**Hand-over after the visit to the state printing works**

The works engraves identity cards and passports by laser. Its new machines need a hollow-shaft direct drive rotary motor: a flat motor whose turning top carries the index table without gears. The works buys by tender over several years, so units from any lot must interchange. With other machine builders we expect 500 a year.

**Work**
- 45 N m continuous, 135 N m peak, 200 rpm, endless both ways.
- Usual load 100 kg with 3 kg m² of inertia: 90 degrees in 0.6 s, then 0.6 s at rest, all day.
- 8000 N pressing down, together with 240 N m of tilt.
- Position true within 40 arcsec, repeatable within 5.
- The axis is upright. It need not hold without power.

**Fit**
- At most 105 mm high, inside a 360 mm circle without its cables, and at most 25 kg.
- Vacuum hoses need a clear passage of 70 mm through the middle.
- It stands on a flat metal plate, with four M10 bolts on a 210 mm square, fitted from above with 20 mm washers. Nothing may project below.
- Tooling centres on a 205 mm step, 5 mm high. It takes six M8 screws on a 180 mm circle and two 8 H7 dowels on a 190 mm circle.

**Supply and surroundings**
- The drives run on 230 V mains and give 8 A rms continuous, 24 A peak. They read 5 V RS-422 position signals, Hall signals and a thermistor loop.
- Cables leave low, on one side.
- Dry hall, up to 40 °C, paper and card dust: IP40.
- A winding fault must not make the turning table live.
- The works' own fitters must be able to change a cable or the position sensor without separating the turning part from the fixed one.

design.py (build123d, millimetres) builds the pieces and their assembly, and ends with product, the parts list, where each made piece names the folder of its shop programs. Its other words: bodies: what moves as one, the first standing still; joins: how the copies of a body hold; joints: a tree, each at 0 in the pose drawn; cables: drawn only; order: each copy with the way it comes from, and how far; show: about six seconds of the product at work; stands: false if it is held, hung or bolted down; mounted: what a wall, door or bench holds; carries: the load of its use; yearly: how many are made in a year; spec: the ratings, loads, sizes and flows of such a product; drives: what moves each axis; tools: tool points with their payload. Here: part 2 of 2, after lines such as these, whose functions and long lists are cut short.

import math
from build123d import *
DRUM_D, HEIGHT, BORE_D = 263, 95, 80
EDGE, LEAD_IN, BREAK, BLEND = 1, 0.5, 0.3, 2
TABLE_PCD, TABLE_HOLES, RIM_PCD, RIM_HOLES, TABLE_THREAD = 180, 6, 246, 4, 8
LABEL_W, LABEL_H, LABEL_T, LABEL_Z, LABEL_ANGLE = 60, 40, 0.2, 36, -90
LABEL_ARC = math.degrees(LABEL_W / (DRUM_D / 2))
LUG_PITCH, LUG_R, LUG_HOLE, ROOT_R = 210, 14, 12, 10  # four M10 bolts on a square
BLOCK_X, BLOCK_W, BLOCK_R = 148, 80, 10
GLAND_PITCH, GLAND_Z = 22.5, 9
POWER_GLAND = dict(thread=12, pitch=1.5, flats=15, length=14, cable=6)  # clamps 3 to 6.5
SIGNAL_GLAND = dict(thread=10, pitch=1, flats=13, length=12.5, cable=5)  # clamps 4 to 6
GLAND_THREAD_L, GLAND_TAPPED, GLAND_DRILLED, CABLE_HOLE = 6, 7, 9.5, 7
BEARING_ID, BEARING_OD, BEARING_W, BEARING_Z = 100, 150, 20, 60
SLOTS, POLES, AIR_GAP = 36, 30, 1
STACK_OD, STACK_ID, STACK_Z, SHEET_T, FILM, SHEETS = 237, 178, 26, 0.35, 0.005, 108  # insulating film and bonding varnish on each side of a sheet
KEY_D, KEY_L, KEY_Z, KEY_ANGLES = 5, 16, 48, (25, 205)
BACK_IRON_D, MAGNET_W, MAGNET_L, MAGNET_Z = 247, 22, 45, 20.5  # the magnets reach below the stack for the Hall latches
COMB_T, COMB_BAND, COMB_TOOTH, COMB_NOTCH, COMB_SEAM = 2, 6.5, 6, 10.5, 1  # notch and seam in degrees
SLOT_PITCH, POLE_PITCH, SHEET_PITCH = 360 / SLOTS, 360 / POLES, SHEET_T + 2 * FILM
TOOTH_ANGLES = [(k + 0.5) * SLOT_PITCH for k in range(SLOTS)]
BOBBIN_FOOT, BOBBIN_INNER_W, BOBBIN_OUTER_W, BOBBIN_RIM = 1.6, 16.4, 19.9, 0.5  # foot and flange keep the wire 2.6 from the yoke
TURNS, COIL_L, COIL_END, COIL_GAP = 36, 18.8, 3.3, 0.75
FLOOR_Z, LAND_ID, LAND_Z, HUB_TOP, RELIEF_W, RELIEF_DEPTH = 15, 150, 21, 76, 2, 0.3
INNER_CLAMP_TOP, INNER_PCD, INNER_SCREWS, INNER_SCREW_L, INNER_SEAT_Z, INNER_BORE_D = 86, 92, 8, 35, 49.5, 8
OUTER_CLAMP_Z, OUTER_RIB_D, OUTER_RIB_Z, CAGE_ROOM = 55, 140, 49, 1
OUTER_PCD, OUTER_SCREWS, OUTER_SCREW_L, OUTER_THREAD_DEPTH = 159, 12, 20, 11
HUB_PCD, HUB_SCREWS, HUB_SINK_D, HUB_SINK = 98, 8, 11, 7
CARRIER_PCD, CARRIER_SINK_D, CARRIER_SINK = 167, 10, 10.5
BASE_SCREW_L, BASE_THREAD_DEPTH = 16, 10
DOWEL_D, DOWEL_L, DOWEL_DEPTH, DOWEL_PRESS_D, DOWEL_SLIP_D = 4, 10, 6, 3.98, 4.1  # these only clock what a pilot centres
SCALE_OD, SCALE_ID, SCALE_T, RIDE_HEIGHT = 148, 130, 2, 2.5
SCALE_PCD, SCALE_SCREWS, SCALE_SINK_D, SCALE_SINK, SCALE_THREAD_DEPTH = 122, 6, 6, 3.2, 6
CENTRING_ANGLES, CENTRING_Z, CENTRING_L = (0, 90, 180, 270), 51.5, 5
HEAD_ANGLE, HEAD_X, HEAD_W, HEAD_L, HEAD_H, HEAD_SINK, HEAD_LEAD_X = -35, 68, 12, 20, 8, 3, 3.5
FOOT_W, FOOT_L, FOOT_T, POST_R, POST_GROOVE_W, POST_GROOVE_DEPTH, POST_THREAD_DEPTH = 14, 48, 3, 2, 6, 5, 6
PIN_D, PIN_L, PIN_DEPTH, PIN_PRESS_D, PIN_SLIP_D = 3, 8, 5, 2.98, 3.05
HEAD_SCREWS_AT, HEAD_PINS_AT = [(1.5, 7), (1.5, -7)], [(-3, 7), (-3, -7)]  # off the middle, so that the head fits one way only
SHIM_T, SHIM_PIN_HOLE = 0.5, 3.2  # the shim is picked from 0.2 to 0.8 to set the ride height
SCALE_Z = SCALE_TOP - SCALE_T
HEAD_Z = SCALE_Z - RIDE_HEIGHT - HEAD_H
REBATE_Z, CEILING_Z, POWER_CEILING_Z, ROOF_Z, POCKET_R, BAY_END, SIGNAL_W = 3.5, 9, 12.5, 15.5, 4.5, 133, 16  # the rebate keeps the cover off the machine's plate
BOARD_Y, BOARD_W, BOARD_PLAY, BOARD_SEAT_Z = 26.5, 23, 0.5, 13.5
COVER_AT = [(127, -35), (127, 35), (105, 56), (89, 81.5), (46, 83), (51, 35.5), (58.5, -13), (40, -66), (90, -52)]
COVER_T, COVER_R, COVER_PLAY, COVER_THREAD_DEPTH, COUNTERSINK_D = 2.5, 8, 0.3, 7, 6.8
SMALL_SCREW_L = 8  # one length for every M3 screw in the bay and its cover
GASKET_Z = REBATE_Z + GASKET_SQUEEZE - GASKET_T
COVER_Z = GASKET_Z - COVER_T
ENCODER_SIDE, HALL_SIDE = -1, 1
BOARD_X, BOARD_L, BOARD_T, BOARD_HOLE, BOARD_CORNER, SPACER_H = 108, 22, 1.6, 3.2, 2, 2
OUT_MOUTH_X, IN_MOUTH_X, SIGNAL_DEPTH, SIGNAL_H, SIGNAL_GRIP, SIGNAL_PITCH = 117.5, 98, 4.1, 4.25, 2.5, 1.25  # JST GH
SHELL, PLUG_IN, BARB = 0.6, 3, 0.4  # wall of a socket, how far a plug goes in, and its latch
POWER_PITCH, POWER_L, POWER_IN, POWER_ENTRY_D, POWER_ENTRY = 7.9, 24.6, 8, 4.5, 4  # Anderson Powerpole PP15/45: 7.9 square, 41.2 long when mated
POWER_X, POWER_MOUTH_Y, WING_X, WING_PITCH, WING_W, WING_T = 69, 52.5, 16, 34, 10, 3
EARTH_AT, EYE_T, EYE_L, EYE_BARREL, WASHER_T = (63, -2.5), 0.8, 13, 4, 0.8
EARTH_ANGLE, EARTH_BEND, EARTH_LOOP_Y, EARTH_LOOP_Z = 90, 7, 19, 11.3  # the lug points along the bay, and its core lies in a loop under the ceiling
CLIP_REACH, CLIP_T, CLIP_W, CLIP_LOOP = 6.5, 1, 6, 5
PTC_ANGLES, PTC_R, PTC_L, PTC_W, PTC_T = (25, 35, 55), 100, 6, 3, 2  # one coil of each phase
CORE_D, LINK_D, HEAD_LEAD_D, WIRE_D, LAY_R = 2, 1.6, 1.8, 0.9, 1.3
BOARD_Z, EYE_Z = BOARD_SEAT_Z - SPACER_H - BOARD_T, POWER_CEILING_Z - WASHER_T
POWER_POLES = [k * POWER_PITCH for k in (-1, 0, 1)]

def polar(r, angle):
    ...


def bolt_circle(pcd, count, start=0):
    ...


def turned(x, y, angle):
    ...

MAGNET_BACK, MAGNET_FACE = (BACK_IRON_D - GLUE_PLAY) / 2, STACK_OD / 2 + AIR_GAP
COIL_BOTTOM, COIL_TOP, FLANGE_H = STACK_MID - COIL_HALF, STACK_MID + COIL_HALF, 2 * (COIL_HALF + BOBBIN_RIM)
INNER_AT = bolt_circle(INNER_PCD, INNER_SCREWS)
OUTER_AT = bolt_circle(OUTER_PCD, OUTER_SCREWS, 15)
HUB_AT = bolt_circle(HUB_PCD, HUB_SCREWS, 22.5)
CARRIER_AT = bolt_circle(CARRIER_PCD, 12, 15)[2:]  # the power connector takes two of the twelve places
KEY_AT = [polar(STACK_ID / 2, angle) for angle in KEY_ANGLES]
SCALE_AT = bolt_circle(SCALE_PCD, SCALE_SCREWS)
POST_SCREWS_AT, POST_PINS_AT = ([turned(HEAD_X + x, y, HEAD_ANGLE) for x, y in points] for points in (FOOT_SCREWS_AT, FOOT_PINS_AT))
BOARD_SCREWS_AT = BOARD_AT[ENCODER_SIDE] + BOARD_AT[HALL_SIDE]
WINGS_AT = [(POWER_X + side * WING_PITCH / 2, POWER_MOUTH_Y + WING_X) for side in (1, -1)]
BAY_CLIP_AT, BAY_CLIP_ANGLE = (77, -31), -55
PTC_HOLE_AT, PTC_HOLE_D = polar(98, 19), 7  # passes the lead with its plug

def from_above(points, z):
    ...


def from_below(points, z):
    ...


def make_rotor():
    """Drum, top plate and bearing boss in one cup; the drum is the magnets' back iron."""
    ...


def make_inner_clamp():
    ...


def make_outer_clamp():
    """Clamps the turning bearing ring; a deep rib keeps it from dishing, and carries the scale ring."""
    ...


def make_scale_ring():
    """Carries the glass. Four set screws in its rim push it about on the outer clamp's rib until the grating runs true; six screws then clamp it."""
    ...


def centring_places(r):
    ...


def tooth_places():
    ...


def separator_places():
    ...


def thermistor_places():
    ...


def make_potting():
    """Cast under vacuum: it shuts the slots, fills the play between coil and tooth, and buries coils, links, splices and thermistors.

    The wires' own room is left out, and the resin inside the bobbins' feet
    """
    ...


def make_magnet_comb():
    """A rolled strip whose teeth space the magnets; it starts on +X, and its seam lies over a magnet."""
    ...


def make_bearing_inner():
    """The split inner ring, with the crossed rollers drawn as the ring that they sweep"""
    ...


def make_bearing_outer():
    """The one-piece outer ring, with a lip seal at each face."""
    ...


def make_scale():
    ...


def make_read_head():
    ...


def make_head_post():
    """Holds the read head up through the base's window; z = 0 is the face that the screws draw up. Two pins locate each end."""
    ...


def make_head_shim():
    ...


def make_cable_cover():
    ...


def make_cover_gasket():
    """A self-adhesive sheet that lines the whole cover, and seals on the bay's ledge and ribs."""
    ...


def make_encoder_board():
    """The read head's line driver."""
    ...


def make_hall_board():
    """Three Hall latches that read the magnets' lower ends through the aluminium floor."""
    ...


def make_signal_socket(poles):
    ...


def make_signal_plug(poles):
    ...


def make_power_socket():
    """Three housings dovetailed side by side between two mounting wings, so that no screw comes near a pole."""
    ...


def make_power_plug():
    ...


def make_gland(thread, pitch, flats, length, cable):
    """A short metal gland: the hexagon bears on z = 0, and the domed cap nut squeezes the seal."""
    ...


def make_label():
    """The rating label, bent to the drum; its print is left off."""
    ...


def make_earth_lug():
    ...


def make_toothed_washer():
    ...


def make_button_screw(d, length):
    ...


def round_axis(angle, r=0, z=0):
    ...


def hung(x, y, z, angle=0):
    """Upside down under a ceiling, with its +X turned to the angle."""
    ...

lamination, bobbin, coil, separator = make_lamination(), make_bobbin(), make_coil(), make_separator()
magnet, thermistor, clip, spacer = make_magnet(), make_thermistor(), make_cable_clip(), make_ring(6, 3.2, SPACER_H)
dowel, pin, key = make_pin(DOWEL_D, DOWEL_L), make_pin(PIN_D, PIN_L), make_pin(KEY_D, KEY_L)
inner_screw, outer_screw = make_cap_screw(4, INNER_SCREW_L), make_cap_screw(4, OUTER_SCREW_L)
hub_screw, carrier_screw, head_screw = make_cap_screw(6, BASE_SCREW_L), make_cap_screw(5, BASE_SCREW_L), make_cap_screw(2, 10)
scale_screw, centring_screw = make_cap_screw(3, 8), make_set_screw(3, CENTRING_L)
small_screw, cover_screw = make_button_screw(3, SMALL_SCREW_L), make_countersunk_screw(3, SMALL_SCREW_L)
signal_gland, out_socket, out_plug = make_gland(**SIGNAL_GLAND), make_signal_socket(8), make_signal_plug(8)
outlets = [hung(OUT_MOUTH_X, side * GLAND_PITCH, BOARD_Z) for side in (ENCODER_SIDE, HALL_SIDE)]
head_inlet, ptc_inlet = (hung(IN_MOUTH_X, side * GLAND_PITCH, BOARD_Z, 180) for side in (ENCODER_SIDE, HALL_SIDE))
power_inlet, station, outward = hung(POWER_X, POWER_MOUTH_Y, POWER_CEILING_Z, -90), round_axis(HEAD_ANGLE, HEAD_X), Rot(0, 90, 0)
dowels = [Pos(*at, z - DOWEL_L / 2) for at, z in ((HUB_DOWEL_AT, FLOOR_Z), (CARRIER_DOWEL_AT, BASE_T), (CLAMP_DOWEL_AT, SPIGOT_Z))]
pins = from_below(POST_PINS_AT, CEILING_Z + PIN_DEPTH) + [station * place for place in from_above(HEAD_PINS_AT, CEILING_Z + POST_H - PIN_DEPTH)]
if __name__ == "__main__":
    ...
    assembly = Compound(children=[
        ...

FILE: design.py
        *[place * coil for place in tooth_places()],  # Stator coil
        *[place * separator for place in separator_places()],  # Phase separator
        *[place * thermistor for place in thermistor_places()],  # Thermistor
        Location() * make_potting(),  # Potting-1
        Pos(0, 0, BEARING_Z) * make_bearing_inner(),  # Bearing inner ring-1
        Pos(0, 0, BEARING_Z) * make_bearing_outer(),  # Bearing outer ring-1
        Location() * make_inner_clamp(),  # Inner clamp ring-1
        Location() * make_outer_clamp(),  # Outer clamp ring-1
        Location() * make_rotor(),  # Rotor-1
        Rot(0, 0, COMB_SEAM / 2) * make_magnet_comb(),  # Magnet comb-1
        *[round_axis(k * POLE_PITCH, MAGNET_FACE, MAGNET_Z) * magnet for k in range(0, POLES, 2)],  # North magnet
        *[round_axis(k * POLE_PITCH, MAGNET_FACE, MAGNET_Z) * magnet for k in range(1, POLES, 2)],  # South magnet
        Location() * make_scale_ring(),  # Scale ring-1
        Pos(0, 0, SCALE_Z) * make_scale(),  # Encoder scale-1
        round_axis(LABEL_ANGLE - LABEL_ARC / 2, 0, LABEL_Z) * make_label(),  # Rating label-1
        station * Pos(0, 0, CEILING_Z) * make_head_post(),  # Head post-1
        station * Pos(0, 0, HEAD_Z - SHIM_T) * make_head_shim(),  # Head shim-1
        station * Pos(0, 0, HEAD_Z) * make_read_head(),  # Encoder read head-1
        Pos(0, 0, BOARD_Z) * make_encoder_board(),  # Encoder board-1
        Pos(0, 0, BOARD_Z) * make_hall_board(),  # Hall board-1
        *[place * spacer for place in from_above(BOARD_SCREWS_AT, BOARD_Z + BOARD_T)],  # Board spacer
        *[place * out_socket for place in outlets],  # Signal socket
        *[place * out_plug for place in outlets],  # Signal plug
        head_inlet * make_signal_socket(5),  # Head socket-1
        head_inlet * make_signal_plug(5),  # Head plug-1
        ptc_inlet * make_signal_socket(2),  # Thermistor socket-1
        ptc_inlet * make_signal_plug(2),  # Thermistor plug-1
        power_inlet * make_power_socket(),  # Power socket-1
        power_inlet * make_power_plug(),  # Power plug-1
        hung(*EARTH_AT, POWER_CEILING_Z) * make_toothed_washer(),  # Toothed washer-1
        hung(*EARTH_AT, EYE_Z, EARTH_ANGLE) * make_earth_lug(),  # Earth lug-1
        hung(*EARTH_AT, EYE_Z - EYE_T) * make_toothed_washer(),  # Toothed washer-2
        hung(*EARTH_AT, EYE_Z - EYE_T - WASHER_T) * make_button_screw(4, 8),  # Earth screw-1
        hung(*BAY_CLIP_AT, CEILING_Z, BAY_CLIP_ANGLE) * clip,  # Cable clip-1
        Pos(BLOCK_X, 0, GLAND_Z) * outward * make_gland(**POWER_GLAND),  # Power gland-1
        *[Pos(BLOCK_X, side * GLAND_PITCH, GLAND_Z) * outward * signal_gland for side in (-1, 1)],  # Signal gland
        Pos(0, 0, COVER_Z) * make_cable_cover(),  # Cable cover-1
        Pos(0, 0, GASKET_Z) * make_cover_gasket(),  # Cover gasket-1
        *[place * dowel for place in dowels],  # Dowel
        *[place * pin for place in pins],  # Head pin
        *[place * inner_screw for place in from_below(INNER_AT, INNER_SEAT_Z)],  # Inner clamp screw
        *[place * outer_screw for place in from_below(OUTER_AT, OUTER_CLAMP_Z)],  # Outer clamp screw
        *[place * scale_screw for place in from_below(SCALE_AT, SCALE_Z + SCALE_SINK)],  # Scale screw
        *[place * centring_screw for place in centring_places(OUTER_RIB_D / 2 + CENTRING_L)],  # Centring screw
        *[place * hub_screw for place in from_below(HUB_AT, HUB_SINK)],  # Hub screw
        *[place * carrier_screw for place in from_below(CARRIER_AT, CARRIER_SINK)],  # Carrier screw
        *[station * place * head_screw for place in from_above(HEAD_SCREWS_AT, HEAD_Z + HEAD_H - HEAD_SINK)],  # Head screw
        *[place * small_screw for place in from_below(POST_SCREWS_AT, CEILING_Z - FOOT_T)],  # Post screw
        *[place * small_screw for place in from_below(BOARD_SCREWS_AT, BOARD_Z)],  # Board screw
        *[place * small_screw for place in from_below(WINGS_AT, POWER_CEILING_Z - WING_T)],  # Socket screw
        hung(*BAY_CLIP_AT, CEILING_Z - CLIP_T) * small_screw,  # Clip screw-1
        *[place * cover_screw for place in from_below(COVER_AT, COVER_Z + (COUNTERSINK_D - 2.24 * 3) / 2)],  # Cover screw
    ])


def copies(name, count, first=1):
    return [f"{name}-{k}" for k in range(first, first + count)]


def put(names, way=None, travel=0, **more):
    return {"put": names, **({"from": way, "travel": travel} if way else {}), **more}


def cable(d, finish, *points):
    return {"d": d, "finish": finish, "through": [["base", list(at), list(way)] for at, way in points]}


UP, DOWN, OUT, IN, BACK, FRONT = (0, 0, 1), (0, 0, -1), (1, 0, 0), (-1, 0, 0), (0, 1, 0), (0, -1, 0)


def radial(angle):
    return (*polar(1, angle), 0)


def round_stator(r, angle, z, way=1):
    return (*polar(r, angle), z), radial(angle + way * 90)


def coil_link(start, end, r):
    """The sleeved wire from the coil at one angle to the coil at another, in the resin over the upper coil ends."""
    way, steps = math.copysign(1, end - start), round(abs(end - start) / SLOT_PITCH)
    over = [round_stator(r, start + way * k * SLOT_PITCH, COIL_TOP + BOBBIN_RIM + LINK_D / 2, way) for k in range(1, steps)]
    return cable(LINK_D, "copper", round_stator(r, start + way, COIL_TOP + LINK_D / 2, way), *over, round_stator(r, end - way, COIL_TOP + LINK_D / 2, way))


def phase_angles(first, way):
    """The twelve coils of a phase in series: six pairs on neighbouring teeth, 60 degrees apart.

    The two of a pair are wound opposite ways, and each pair is the reverse of the one before.
    """
    return [first + way * (60 * pair + SLOT_PITCH * k) for pair in range(6) for k in (0, 1)]


# Phases U, V and W: first coil, way round, radius of the links. The first coils of U and V are wound clockwise, that of W the other way.
PHASES = [(45, -1, 100), (55, 1, 104), (75, 1, 108)]
STAR_ANGLES, STAR_R = sorted(phase_angles(first, way)[-1] % 360 for first, way, _ in PHASES), 111
POWER_Z, SIGNAL_Z, LEAD_Z, LEAD_BEND = POWER_CEILING_Z - POWER_PITCH / 2, BOARD_Z - SIGNAL_H / 2, COIL_BOTTOM - BOBBIN_RIM - CORE_D / 2, 3.4 * CORE_D
SOCKET_BACK, PLUG_BACK, POLE_X = POWER_MOUTH_Y + POWER_L, POWER_MOUTH_Y + POWER_IN - POWER_L, [POWER_X - y for y in POWER_POLES]
JACKET_X, POWER_JACKET_X, POWER_LAY, PTC_BEND = BAY_END - 2, 92, 0.51 * CORE_D, 4
PTC_Z, PTC_END = COIL_BOTTOM - PTC_T / 2, math.degrees(PTC_L / 2 / PTC_R)
CLIP_RISE, CORE_COLOURS = CLIP_LOOP / 2 + 0.1, ("brown plastic", "black plastic", "grey plastic")
# U and V leave the resin under their first coils; W runs in it from its own to the window
LEAD_STARTS = [
    [((POLE_X[0], SOCKET_BACK + LEAD_BEND, COIL_BOTTOM), DOWN), ((POLE_X[0], SOCKET_BACK + LEAD_BEND, POWER_Z + LEAD_BEND), DOWN)],
    [((POLE_X[1], SOCKET_BACK + 1.5 * LEAD_BEND, COIL_BOTTOM), DOWN)],
    [round_stator(PHASES[2][2], angle, LEAD_Z, -1) for angle in (PHASES[2][0], PHASES[2][0] - 1.2 * SLOT_PITCH)] + [((POLE_X[2] - 2, SOCKET_BACK + 1.5 * LEAD_BEND, ROOF_Z), (0.5, -1, -1))],
]


def phase_lead(start, x, finish):
    """From a phase's first coil, down through the floor's window, to its pole of the power socket."""
    return cable(CORE_D, finish, *start, ((x, SOCKET_BACK, POWER_Z), FRONT), ((x, SOCKET_BACK - POWER_ENTRY, POWER_Z), FRONT))


def power_core(x, across, up, finish):
    """A core of the power cable, from its lay in the jacket round a wide bend, which lets the plug be drawn."""
    return cable(CORE_D, finish, ((POWER_JACKET_X, across * POWER_LAY, GLAND_Z + up * POWER_LAY), IN),
                 ((x, POWER_JACKET_X - x, POWER_Z), BACK), ((x, PLUG_BACK + POWER_ENTRY, POWER_Z), BACK))


def signal_cores(y):
    """The eight cores of a signal cable, from their lay in the jacket to the poles of the plug."""
    lay = sorted(bolt_circle(2 * LAY_R, 8, 10))
    return [cable(WIRE_D, "grey plastic", ((JACKET_X, y + across, GLAND_Z + up), IN), ((OUT_MOUTH_X + SIGNAL_GRIP, y + (k - 3.5) * SIGNAL_PITCH, SIGNAL_Z), IN))
            for k, (across, up) in enumerate(lay)]


def thermistor_lead(r, angles, side):
    """One wire of the thermistor loop: along the coil ends, down through the floor, to its pole of the plug."""
    off, x = side * SIGNAL_PITCH / 2, IN_MOUTH_X - SIGNAL_GRIP
    return cable(WIRE_D, "blue plastic", *[round_stator(r, angle, PTC_Z, -1) for angle in angles], ((PTC_HOLE_AT[0] + off, PTC_HOLE_AT[1], BOARD_SEAT_Z), DOWN),
                 ((x - PTC_BEND + off, GLAND_PITCH + PTC_BEND, SIGNAL_Z), FRONT), ((x, GLAND_PITCH + off, SIGNAL_Z), OUT))


def beside(at, reach, angle, z):
    return at[0] + polar(reach, angle)[0], at[1] + polar(reach, angle)[1], z


def earth_core():
    """Its loop has more slack than the phases: if the cable slips in its gland, the power plug parts before the earth is taut."""
    x, y, z = beside(EARTH_AT, EYE_L, EARTH_ANGLE, EYE_Z - EYE_BARREL / 2 - 0.1)
    loop = [(x + 3 * EARTH_BEND, -POWER_LAY, IN), (x + 2 * EARTH_BEND, EARTH_BEND - POWER_LAY, BACK), (x + 2 * EARTH_BEND, EARTH_LOOP_Y, BACK),
            (x + EARTH_BEND, EARTH_LOOP_Y + EARTH_BEND, IN), (x, EARTH_LOOP_Y, FRONT)]
    return cable(CORE_D, "green plastic", ((POWER_JACKET_X, -POWER_LAY, GLAND_Z + POWER_LAY), IN), *[((u, v, EARTH_LOOP_Z), way) for u, v, way in loop], ((x, y, z), FRONT))


BEARING = "crossed roller bearing RE10020 UU CC0 P4, 100 x 150 x 20, sealed, preloaded"
MAGNET = f"NdFeB N40SH arc magnet {MAGNET_L} x {MAGNET_W} x 4, nickel plated"
LAMINATIONS, COILS = copies("Stator lamination", SHEETS), copies("Stator coil", SLOTS)
SEATED = LAMINATIONS[math.ceil(RELIEF_W / SHEET_PITCH):-math.ceil(EDGE / SHEET_PITCH)]  # between the seat's relief groove and its lead-in
MAGNETS = copies("North magnet", POLES // 2) + copies("South magnet", POLES // 2)
BOBBINS, SEPARATORS, THERMISTORS = copies("Bobbin", SLOTS), copies("Phase separator", SLOTS), copies("Thermistor", len(PTC_ANGLES))
CENTRING_SCREWS, POST_PINS, HEAD_PINS = copies("Centring screw", len(CENTRING_ANGLES)), copies("Head pin", 2), copies("Head pin", 2, 3)
POWERPOLE = "three Anderson Powerpole PP15/45 housings with 30 A contacts, 600 V"
BOARD_SOCKETS = {"Encoder board-1": ["Signal socket-1", "Head socket-1"], "Hall board-1": ["Signal socket-2", "Thermistor socket-1"]}
SOCKETS = [name for names in BOARD_SOCKETS.values() for name in names]


def gland_entry(thread, pitch, cable, grams, **_):
    return {"bought": f"short EMC cable gland for {cable} mm cable, nickel-plated brass, thread {thread} x {pitch}", "material": "brass", "finish": "chrome", "grams": grams,
            "threads": [{"male": True, "d": thread, "pitch": pitch, "from": [0, 0, 0], "to": [0, 0, -GLAND_THREAD_L]}]}


def plastic_entry(name, grams, colour="white"):
    return {"bought": name, "material": "PA6", "finish": f"{colour} plastic", "grams": grams}


product = {
    "name": "Hollow-shaft direct drive rotary motor, 263 x 95",
    "yearly": 500,
    "pieces": {
        "Base": {"folder": "base", "material": "aluminium 6061-T6", "finish": "black anodised"},
        "Rotor": {"folder": "rotor", "material": "mild steel S235", "finish": "nickel"},
        "Hub": {"folder": "hub", "material": "steel C45", "finish": "nickel"},
        "Inner clamp ring": {"folder": "inner_clamp", "material": "steel C45", "finish": "blackened steel"},
        "Outer clamp ring": {"folder": "outer_clamp", "material": "steel C45", "finish": "blackened steel"},
        "Scale ring": {"folder": "scale_ring", "material": "steel C45", "finish": "blackened steel"},
        "Stator carrier": {"folder": "stator_carrier", "material": "aluminium 6061-T6", "finish": "aluminium"},
        "Stator lamination": {"folder": "lamination", "material": "electrical steel M270-35A", "finish": "steel"},
        "Bobbin": {"folder": "bobbin", "material": "PBT-GF30 V0", "finish": "white plastic"},
        "Phase separator": {"folder": "phase_separator", "material": "PET", "finish": "white plastic"},  # polyester film faced with aramid paper (NMN), class F
        "Magnet comb": {"folder": "magnet_comb", "material": "aluminium 5052-H32", "finish": "aluminium"},
        "Head post": {"folder": "head_post", "material": "aluminium 6061-T6", "finish": "aluminium"},
        "Head shim": {"folder": "head_shim", "material": "stainless steel 304", "finish": "stainless steel"},
        "Cable cover": {"folder": "cable_cover", "material": "aluminium 5052-H32", "finish": "black anodised"},
        "Cover gasket": {"folder": "cover_gasket", "material": "rubber NBR", "finish": "black rubber"},
        "Encoder board": {"folder": "encoder_board", "material": "FR4", "finish": "green plastic"},
        "Hall board": {"folder": "hall_board", "material": "FR4", "finish": "green plastic"},
        "Stator coil": {"bought": f"enamelled copper winding wire 1.06 mm, class H, {TURNS} turns", "material": "copper", "finish": "copper", "grams": 32},  # wound by the maker from bought wire
        "Potting": {"bought": "filled epoxy potting resin, class F, V0, 0.8 W/m K", "material": "resin", "finish": "black plastic", "grams": 345},
        "North magnet": {"bought": f"{MAGNET}, north on the flat face", "material": "steel", "finish": "nickel", "grams": 28},  # sintered NdFeB
        "South magnet": {"bought": f"{MAGNET}, south on the flat face", "material": "steel", "finish": "nickel", "grams": 28},  # sintered NdFeB
        "Bearing inner ring": {"bought": BEARING, "material": "bearing steel 100Cr6", "finish": "steel", "grams": 650},
        "Bearing outer ring": {"bought": BEARING, "material": "bearing steel 100Cr6", "finish": "steel", "grams": 800},
        "Encoder scale": {"bought": f"glass encoder scale {SCALE_OD} x {SCALE_ID} x {SCALE_T}, 10800 lines and index", "material": "glass", "finish": "clear", "grams": 20},
        "Encoder read head": {"bought": "optical encoder read head, 5 V 0.5 W, interpolation x400, rated to 105 C", "material": "aluminium", "finish": "dark grey paint", "grams": 5},
        "Thermistor": plastic_entry("PTC thermistor 120 C, DIN 44082, reinforced insulation", 0.1, "blue"),  # a ceramic bead in a shrunk sleeve
        "Power gland": gland_entry(grams=12, **POWER_GLAND),
        "Signal gland": gland_entry(grams=8, **SIGNAL_GLAND),
        "Power socket": plastic_entry(f"power socket: {POWERPOLE}, with two mounting wings", 14, "red"),
        "Power plug": plastic_entry(f"power plug: {POWERPOLE}", 11, "red"),
        "Signal socket": plastic_entry("JST GH 8-pole socket SM08B-GHS-TB", 0.3),
        "Signal plug": plastic_entry("JST GH 8-pole plug GHR-08V-S", 0.2),
        "Head socket": plastic_entry("JST GH 5-pole socket SM05B-GHS-TB", 0.2),
        "Head plug": plastic_entry("JST GH 5-pole plug GHR-05V-S", 0.1),
        "Thermistor socket": plastic_entry("JST GH 2-pole socket SM02B-GHS-TB", 0.1),
        "Thermistor plug": plastic_entry("JST GH 2-pole plug GHR-02V-S", 0.1),
        "Cable clip": plastic_entry("nylon P-clip for 3 mm cable", 0.2, "black"),
        "Board spacer": plastic_entry("self-retaining nylon spacer for M3, 6 x 2", 0.1),
        "Earth lug": {"bought": "crimp ring terminal for 1.5 mm2, 4.3 hole", "material": "copper", "finish": "tin", "grams": 1},
        "Rating label": {"bought": "self-adhesive polyester label 60 x 40", "material": "PET", "finish": "white plastic", "grams": 0.6},
        "Stator key": {"bought": f"ISO2338 {KEY_D}x{KEY_L}"},
        "Dowel": {"bought": f"ISO2338 {DOWEL_D}x{DOWEL_L}"},
        "Head pin": {"bought": f"ISO2338 {PIN_D}x{PIN_L}"},
        # All screws but the earth screw go in with medium thread locker: scale screws to 1 N m, clamp screws to 2, carrier screws to 5, hub screws to 8
        "Inner clamp screw": {"bought": f"ISO4762 M4x{INNER_SCREW_L}"},
        "Outer clamp screw": {"bought": f"ISO4762 M4x{OUTER_SCREW_L}"},
        "Scale screw": {"bought": "ISO4762 M3x8"},
        "Centring screw": {"bought": f"ISO4026 M3x{CENTRING_L}"},
        "Hub screw": {"bought": f"ISO4762 M6x{BASE_SCREW_L}"},
        "Carrier screw": {"bought": f"ISO4762 M5x{BASE_SCREW_L}"},
        "Head screw": {"bought": "ISO4762 M2x10"},
        "Post screw": {"bought": f"ISO7380 M3x{SMALL_SCREW_L}"},
        "Board screw": {"bought": f"ISO7380 M3x{SMALL_SCREW_L}"},
        "Socket screw": {"bought": f"ISO7380 M3x{SMALL_SCREW_L}"},
        "Clip screw": {"bought": f"ISO7380 M3x{SMALL_SCREW_L}"},
        "Cover screw": {"bought": f"ISO10642 M3x{SMALL_SCREW_L}"},
        "Earth screw": {"bought": "ISO7380 M4x8"},
        "Toothed washer": {"bought": "toothed lock washer DIN 6798 A 4.3", "material": "spring steel", "finish": "zinc steel", "grams": 0.2},
    },
    "bodies": {
        "base": ["Base-1"],
        "table": ["Rotor-1", "Magnet comb-1", *MAGNETS, "Bearing outer ring-1", "Outer clamp ring-1", *copies("Outer clamp screw", OUTER_SCREWS),
                  "Scale ring-1", *copies("Scale screw", SCALE_SCREWS), *CENTRING_SCREWS, "Encoder scale-1", "Rating label-1"],
    },
    "joins": [
        # Varnish bonds the stack; it is glued on the carrier from end to end, and conductive epoxy on the keys earths it
        *[[sheet, under, "glue"] for sheet, under in zip(LAMINATIONS[1:], LAMINATIONS)],
        *[[name, "Stator carrier-1", "glue"] for name in [*SEATED, *copies("Stator key", len(KEY_AT))]],
        *[[coil, bobbin, "tie"] for coil, bobbin in zip(COILS, BOBBINS)],
        *[[name, COILS[TOOTH_ANGLES.index(angle)], "glue"] for name, angle in zip(THERMISTORS, PTC_ANGLES)],
        *[[name, "Potting-1", "glue"] for name in ["Stator carrier-1", LAMINATIONS[-1], *BOBBINS, *SEPARATORS]],
        *[[name, "Rotor-1", "glue"] for name in ["Magnet comb-1", *MAGNETS, "Rating label-1"]],
        ["Encoder scale-1", "Scale ring-1", "glue"],
        ["Cover gasket-1", "Cable cover-1", "glue"],
        *[[name, "Base-1", "press"] for name in [*copies("Dowel", 2), *POST_PINS]],
        *[[name, "Head post-1", "press"] for name in HEAD_PINS],
        ["Dowel-3", "Inner clamp ring-1", "press"],
        *[[name, board, "solder"] for board, names in BOARD_SOCKETS.items() for name in names],
        *[[name.replace("socket", "plug"), name, "snap"] for name in [*SOCKETS, "Power socket-1"]],
    ],
    "joints": [{"name": "table", "type": "hinge", "on": "base", "moves": "table", "at": [0, 0, BEARING_Z + BEARING_W / 2], "axis": UP}],
    # 432 turns a phase, magnets at 80 C: 50 N m in the gap at 7.1 A, and 147 N m at 21.3 A, where the teeth reach 1.6 T; bearing and iron take 3 to 4
    "drives": [{"joint": "table", "by": [LAMINATIONS[SHEETS // 2], MAGNETS[0]], "rated": 45, "peak": 135, "speed": 1200, "brake": False}],
    "tools": [{"on": "Rotor-1", "at": [0, 0, HEIGHT], "payload_kg": 100}],
    # Rails, all from the servo drive in its own cabinet, which has the fuse and the current limit:
    #   Phases: 325 V bus, 7.1 A continuous, 21.3 A for 1 s; middle gland, power plug, three leads, coils in star.
    #     The cable is 4 x AWG 16 (1.3 mm2), thin-wall ETFE, shielded, 600 V, 6 across; a peak warms it by 2 K.
    #     At 200 rpm and peak current they ask 140 V between lines. Their 190 W of heat leave through resin, carrier and base into the machine's plate.
    #   Earth: the fourth core runs unbroken, with a slack loop, to a ring lug between two toothed washers, on a screw of its own in the base.
    #     Hub, carrier and cover are earthed through bare seats and their screws.
    #     The rotor has no bond: enamel, sleeves or bobbins, and the resin over them are reinforced insulation toward it.
    #   5 V, 0.2 A: near gland to the encoder board; it feeds the read head and the RS-422 line driver (A, B, index).
    #   5 V, 0.02 A: far gland to the Hall board; three Hall signals in 60 degree code go back to the drive's commutation input,
    #     and the three thermistors in series to its PTC input.
    #   No brake or fan. The machine's stop button has the drive brake the table; 1 s later a safety relay acts on the drive's safe torque off input, which cuts the phases.
    # The three cables run on to the drive; they are drawn to the glands' mouths, and the read head's five cores as one lead
    "cables": [
        cable(POWER_GLAND["cable"], "orange rubber", ((BLOCK_X + POWER_GLAND["length"], 0, GLAND_Z), IN), ((POWER_JACKET_X, 0, GLAND_Z), IN)),
        *[power_core(x, *lay, finish) for x, lay, finish in zip(POLE_X, ((1, 1), (1, -1), (-1, -1)), CORE_COLOURS)],
        *[phase_lead(start, x, finish) for start, x, finish in zip(LEAD_STARTS, POLE_X, CORE_COLOURS)],
        earth_core(),
        *[coil_link(a, b, r) for first, way, r in PHASES for a, b in zip(phase_angles(first, way), phase_angles(first, way)[1:])],
        *[coil_link(a, b, STAR_R) for a, b in zip(STAR_ANGLES, STAR_ANGLES[1:])],
        *[cable(SIGNAL_GLAND["cable"], "black rubber", ((BLOCK_X + SIGNAL_GLAND["length"], y, GLAND_Z), IN), ((JACKET_X, y, GLAND_Z), IN)) for y in (-GLAND_PITCH, GLAND_PITCH)],
        *signal_cores(-GLAND_PITCH),
        *signal_cores(GLAND_PITCH),
        cable(HEAD_LEAD_D, "black rubber", *[((*polar(HEAD_X + HEAD_LEAD_X, HEAD_ANGLE), z), DOWN) for z in (HEAD_Z, CEILING_Z + 5)],
              ((*turned(HEAD_X + HEAD_LEAD_X + 7.5, 2, HEAD_ANGLE), CEILING_Z - CLIP_RISE), radial(0)),
              (beside(BAY_CLIP_AT, CLIP_REACH, BAY_CLIP_ANGLE, CEILING_Z - CLIP_RISE), radial(BAY_CLIP_ANGLE + 90)),
              ((IN_MOUTH_X - SIGNAL_GRIP, ENCODER_SIDE * GLAND_PITCH, SIGNAL_Z), OUT)),
        thermistor_lead(PTC_R, [PTC_ANGLES[0] - PTC_END], -1),
        *[cable(WIRE_D, "blue plastic", round_stator(PTC_R, a + PTC_END, PTC_Z), round_stator(PTC_R, b - PTC_END, PTC_Z)) for a, b in zip(PTC_ANGLES, PTC_ANGLES[1:])],
        thermistor_lead(PTC_R + (PTC_W + WIRE_D) / 2 + 0.1, [*PTC_ANGLES[:0:-1], PTC_ANGLES[0] - PTC_END], 1),
    ],
    "order": [
        put(["Base-1"]),
        put(copies("Dowel", 2), UP, 20),
        put(POST_PINS, DOWN, 20),
        {"group": "stator", "steps": [
            put(["Stator carrier-1"]),
            put(copies("Stator key", len(KEY_AT)), UP, 20),
            # The sheets are varnished and dropped onto a steel mandrel, pressed to height (within 0.15) and baked there into one block
            {"group": "stack", "steps": [put(LAMINATIONS[:1]), *[put([name], UP, 5) for name in LAMINATIONS[1:]]]},
            put(["@stack"], UP, 45),  # glued cold
            # Each coil is wound on its bobbin beforehand, and pushed onto its tooth from outside
            *[step for coil, bobbin, angle in zip(COILS, BOBBINS, TOOTH_ANGLES) for step in (
                {"group": f"wound {bobbin}", "steps": [put([bobbin]), put([coil], in_place="wound")]}, put([f"@wound {bobbin}"], radial(angle), 25))],
            put(SEPARATORS, UP, 55),
            put(THERMISTORS, DOWN, 15),
            put(["Potting-1"], in_place="poured"),  # after the links and leads are joined and surge tested; it cures at 80 C
        ]},
        put(["@stator"], UP, 30),
        put(copies("Carrier screw", len(CARRIER_AT)), DOWN, 30),
        {"group": "rotor", "steps": [
            put(["Rotor-1"]),
            put(["Magnet comb-1"], DOWN, 55),
            put(MAGNETS, DOWN, 50),
            # The bearing slips onto the hub and is clamped there in the open; then it slips into the warmed rotor, pushed by its outer ring
            {"group": "spindle", "steps": [
                put(["Hub-1"]),
                put(["Bearing inner ring-1", "Bearing outer ring-1"], UP, 25),
                {"group": "clamp", "steps": [put(["Inner clamp ring-1"]), put(["Dowel-3"], DOWN, 15)]},
                put(["@clamp"], UP, 15),
                put(copies("Inner clamp screw", INNER_SCREWS), DOWN, 75),
            ]},
            put(["@spindle"], DOWN, 70),
            put(["Outer clamp ring-1"], DOWN, 55),
            put(copies("Outer clamp screw", OUTER_SCREWS), DOWN, 65),
            {"group": "scale", "steps": [put(["Scale ring-1"]), *[put([name], radial(angle), 10) for name, angle in zip(CENTRING_SCREWS, CENTRING_ANGLES)], put(["Encoder scale-1"], DOWN, 10)]},
            put(["@scale"], DOWN, 45),
            # With the hub held and the rotor turning on its clamped bearing, the grating is centred under a microscope to 0.005 (15 arcsec at the head),
            # and then these are tightened. What is left is mapped against a reference encoder for the drive's error table.
            put(copies("Scale screw", SCALE_SCREWS), DOWN, 45),
        ]},
        put(["@rotor"], UP, 70),  # in a screw jig with a mandrel in the bore, against the magnets' pull
        put(copies("Hub screw", HUB_SCREWS), DOWN, 30),
        # A depth gauge through the window, from the post's seat to the scale, picks the shim. The pins put the head within 0.15 and 0.3 degrees.
        {"group": "head", "steps": [put(["Head post-1"]), put(HEAD_PINS, UP, 10), put(["Head shim-1"], UP, 10), put(["Encoder read head-1"], UP, 10), put(copies("Head screw", 2), UP, 15)]},
        put(["@head"], DOWN, 50),
        put(copies("Post screw", 2), DOWN, 20),
        *[{"group": board, "steps": [put([board]), put(names, DOWN, 10)]} for board, names in BOARD_SOCKETS.items()],
        put(copies("Board spacer", len(BOARD_SCREWS_AT)), DOWN, 20),  # they are captive on the board screws and go in with them
        *[put([f"@{board}"], DOWN, 20) for board in BOARD_SOCKETS],
        put(copies("Board screw", len(BOARD_SCREWS_AT)), DOWN, 25),
        put(["Power gland-1", *copies("Signal gland", 2)], OUT, 15),
        put(copies("Signal plug", 2), path=[[PLUG_IN + 0.5, 0, 0], [0, 0, -25]]),
        put(["Head plug-1", "Thermistor plug-1"], path=[[-PLUG_IN - 0.5, 0, 0], [0, 0, -25]]),
        put(["Power socket-1"], DOWN, 15),
        put(copies("Socket screw", len(WINGS_AT)), DOWN, 20),
        put(["Toothed washer-1"], DOWN, 15),
        put(["Earth lug-1", "Cable clip-1"], DOWN, 15),
        put(["Toothed washer-2"], DOWN, 15),
        put(["Earth screw-1", "Clip screw-1"], DOWN, 20),
        put(["Power plug-1"], path=[[0, -POWER_IN - 0.5, 0], [0, 0, -15]]),
        {"group": "cover", "steps": [put(["Cable cover-1"]), put(["Cover gasket-1"], UP, 5)]},
        put(["@cover"], DOWN, 10),
        put(copies("Cover screw", len(COVER_AT)), DOWN, 15),
        put(["Rating label-1"], FRONT, 15),
    ],
    "show": [
        *[step for station in (90, 180, 270, 360) for step in ({"move": {"table": station}, "seconds": 0.6}, {"move": {"table": station}, "seconds": 0.3})],
        {"move": {"table": 0}, "seconds": 2.4, "steady": True},
    ],
    "carries": [{"on": ["Rotor-1"], "newtons": 8000}],
    "stands": False,
    "mounted": ["Base-1"],
    "spec": {
        "size": [None, None, HEIGHT],
        "grams": 20000,
        "volts": 230,  # the phases; the two boards have their own 5 V from the drive
        "mates": [["Rotor-1", f"PCD {TABLE_PCD}"], ["Base-1", f"holes {LUG_PITCH}"]],
        "loads": [{"joint": "table", "newton_metres": 135}, {"on": "Rotor-1", "newtons": 240000 / (TABLE_PCD / 2), "way": DOWN, "at": [TABLE_PCD / 2, 0, HEIGHT]}],  # peak torque; 240 N m of tilt
    },
}
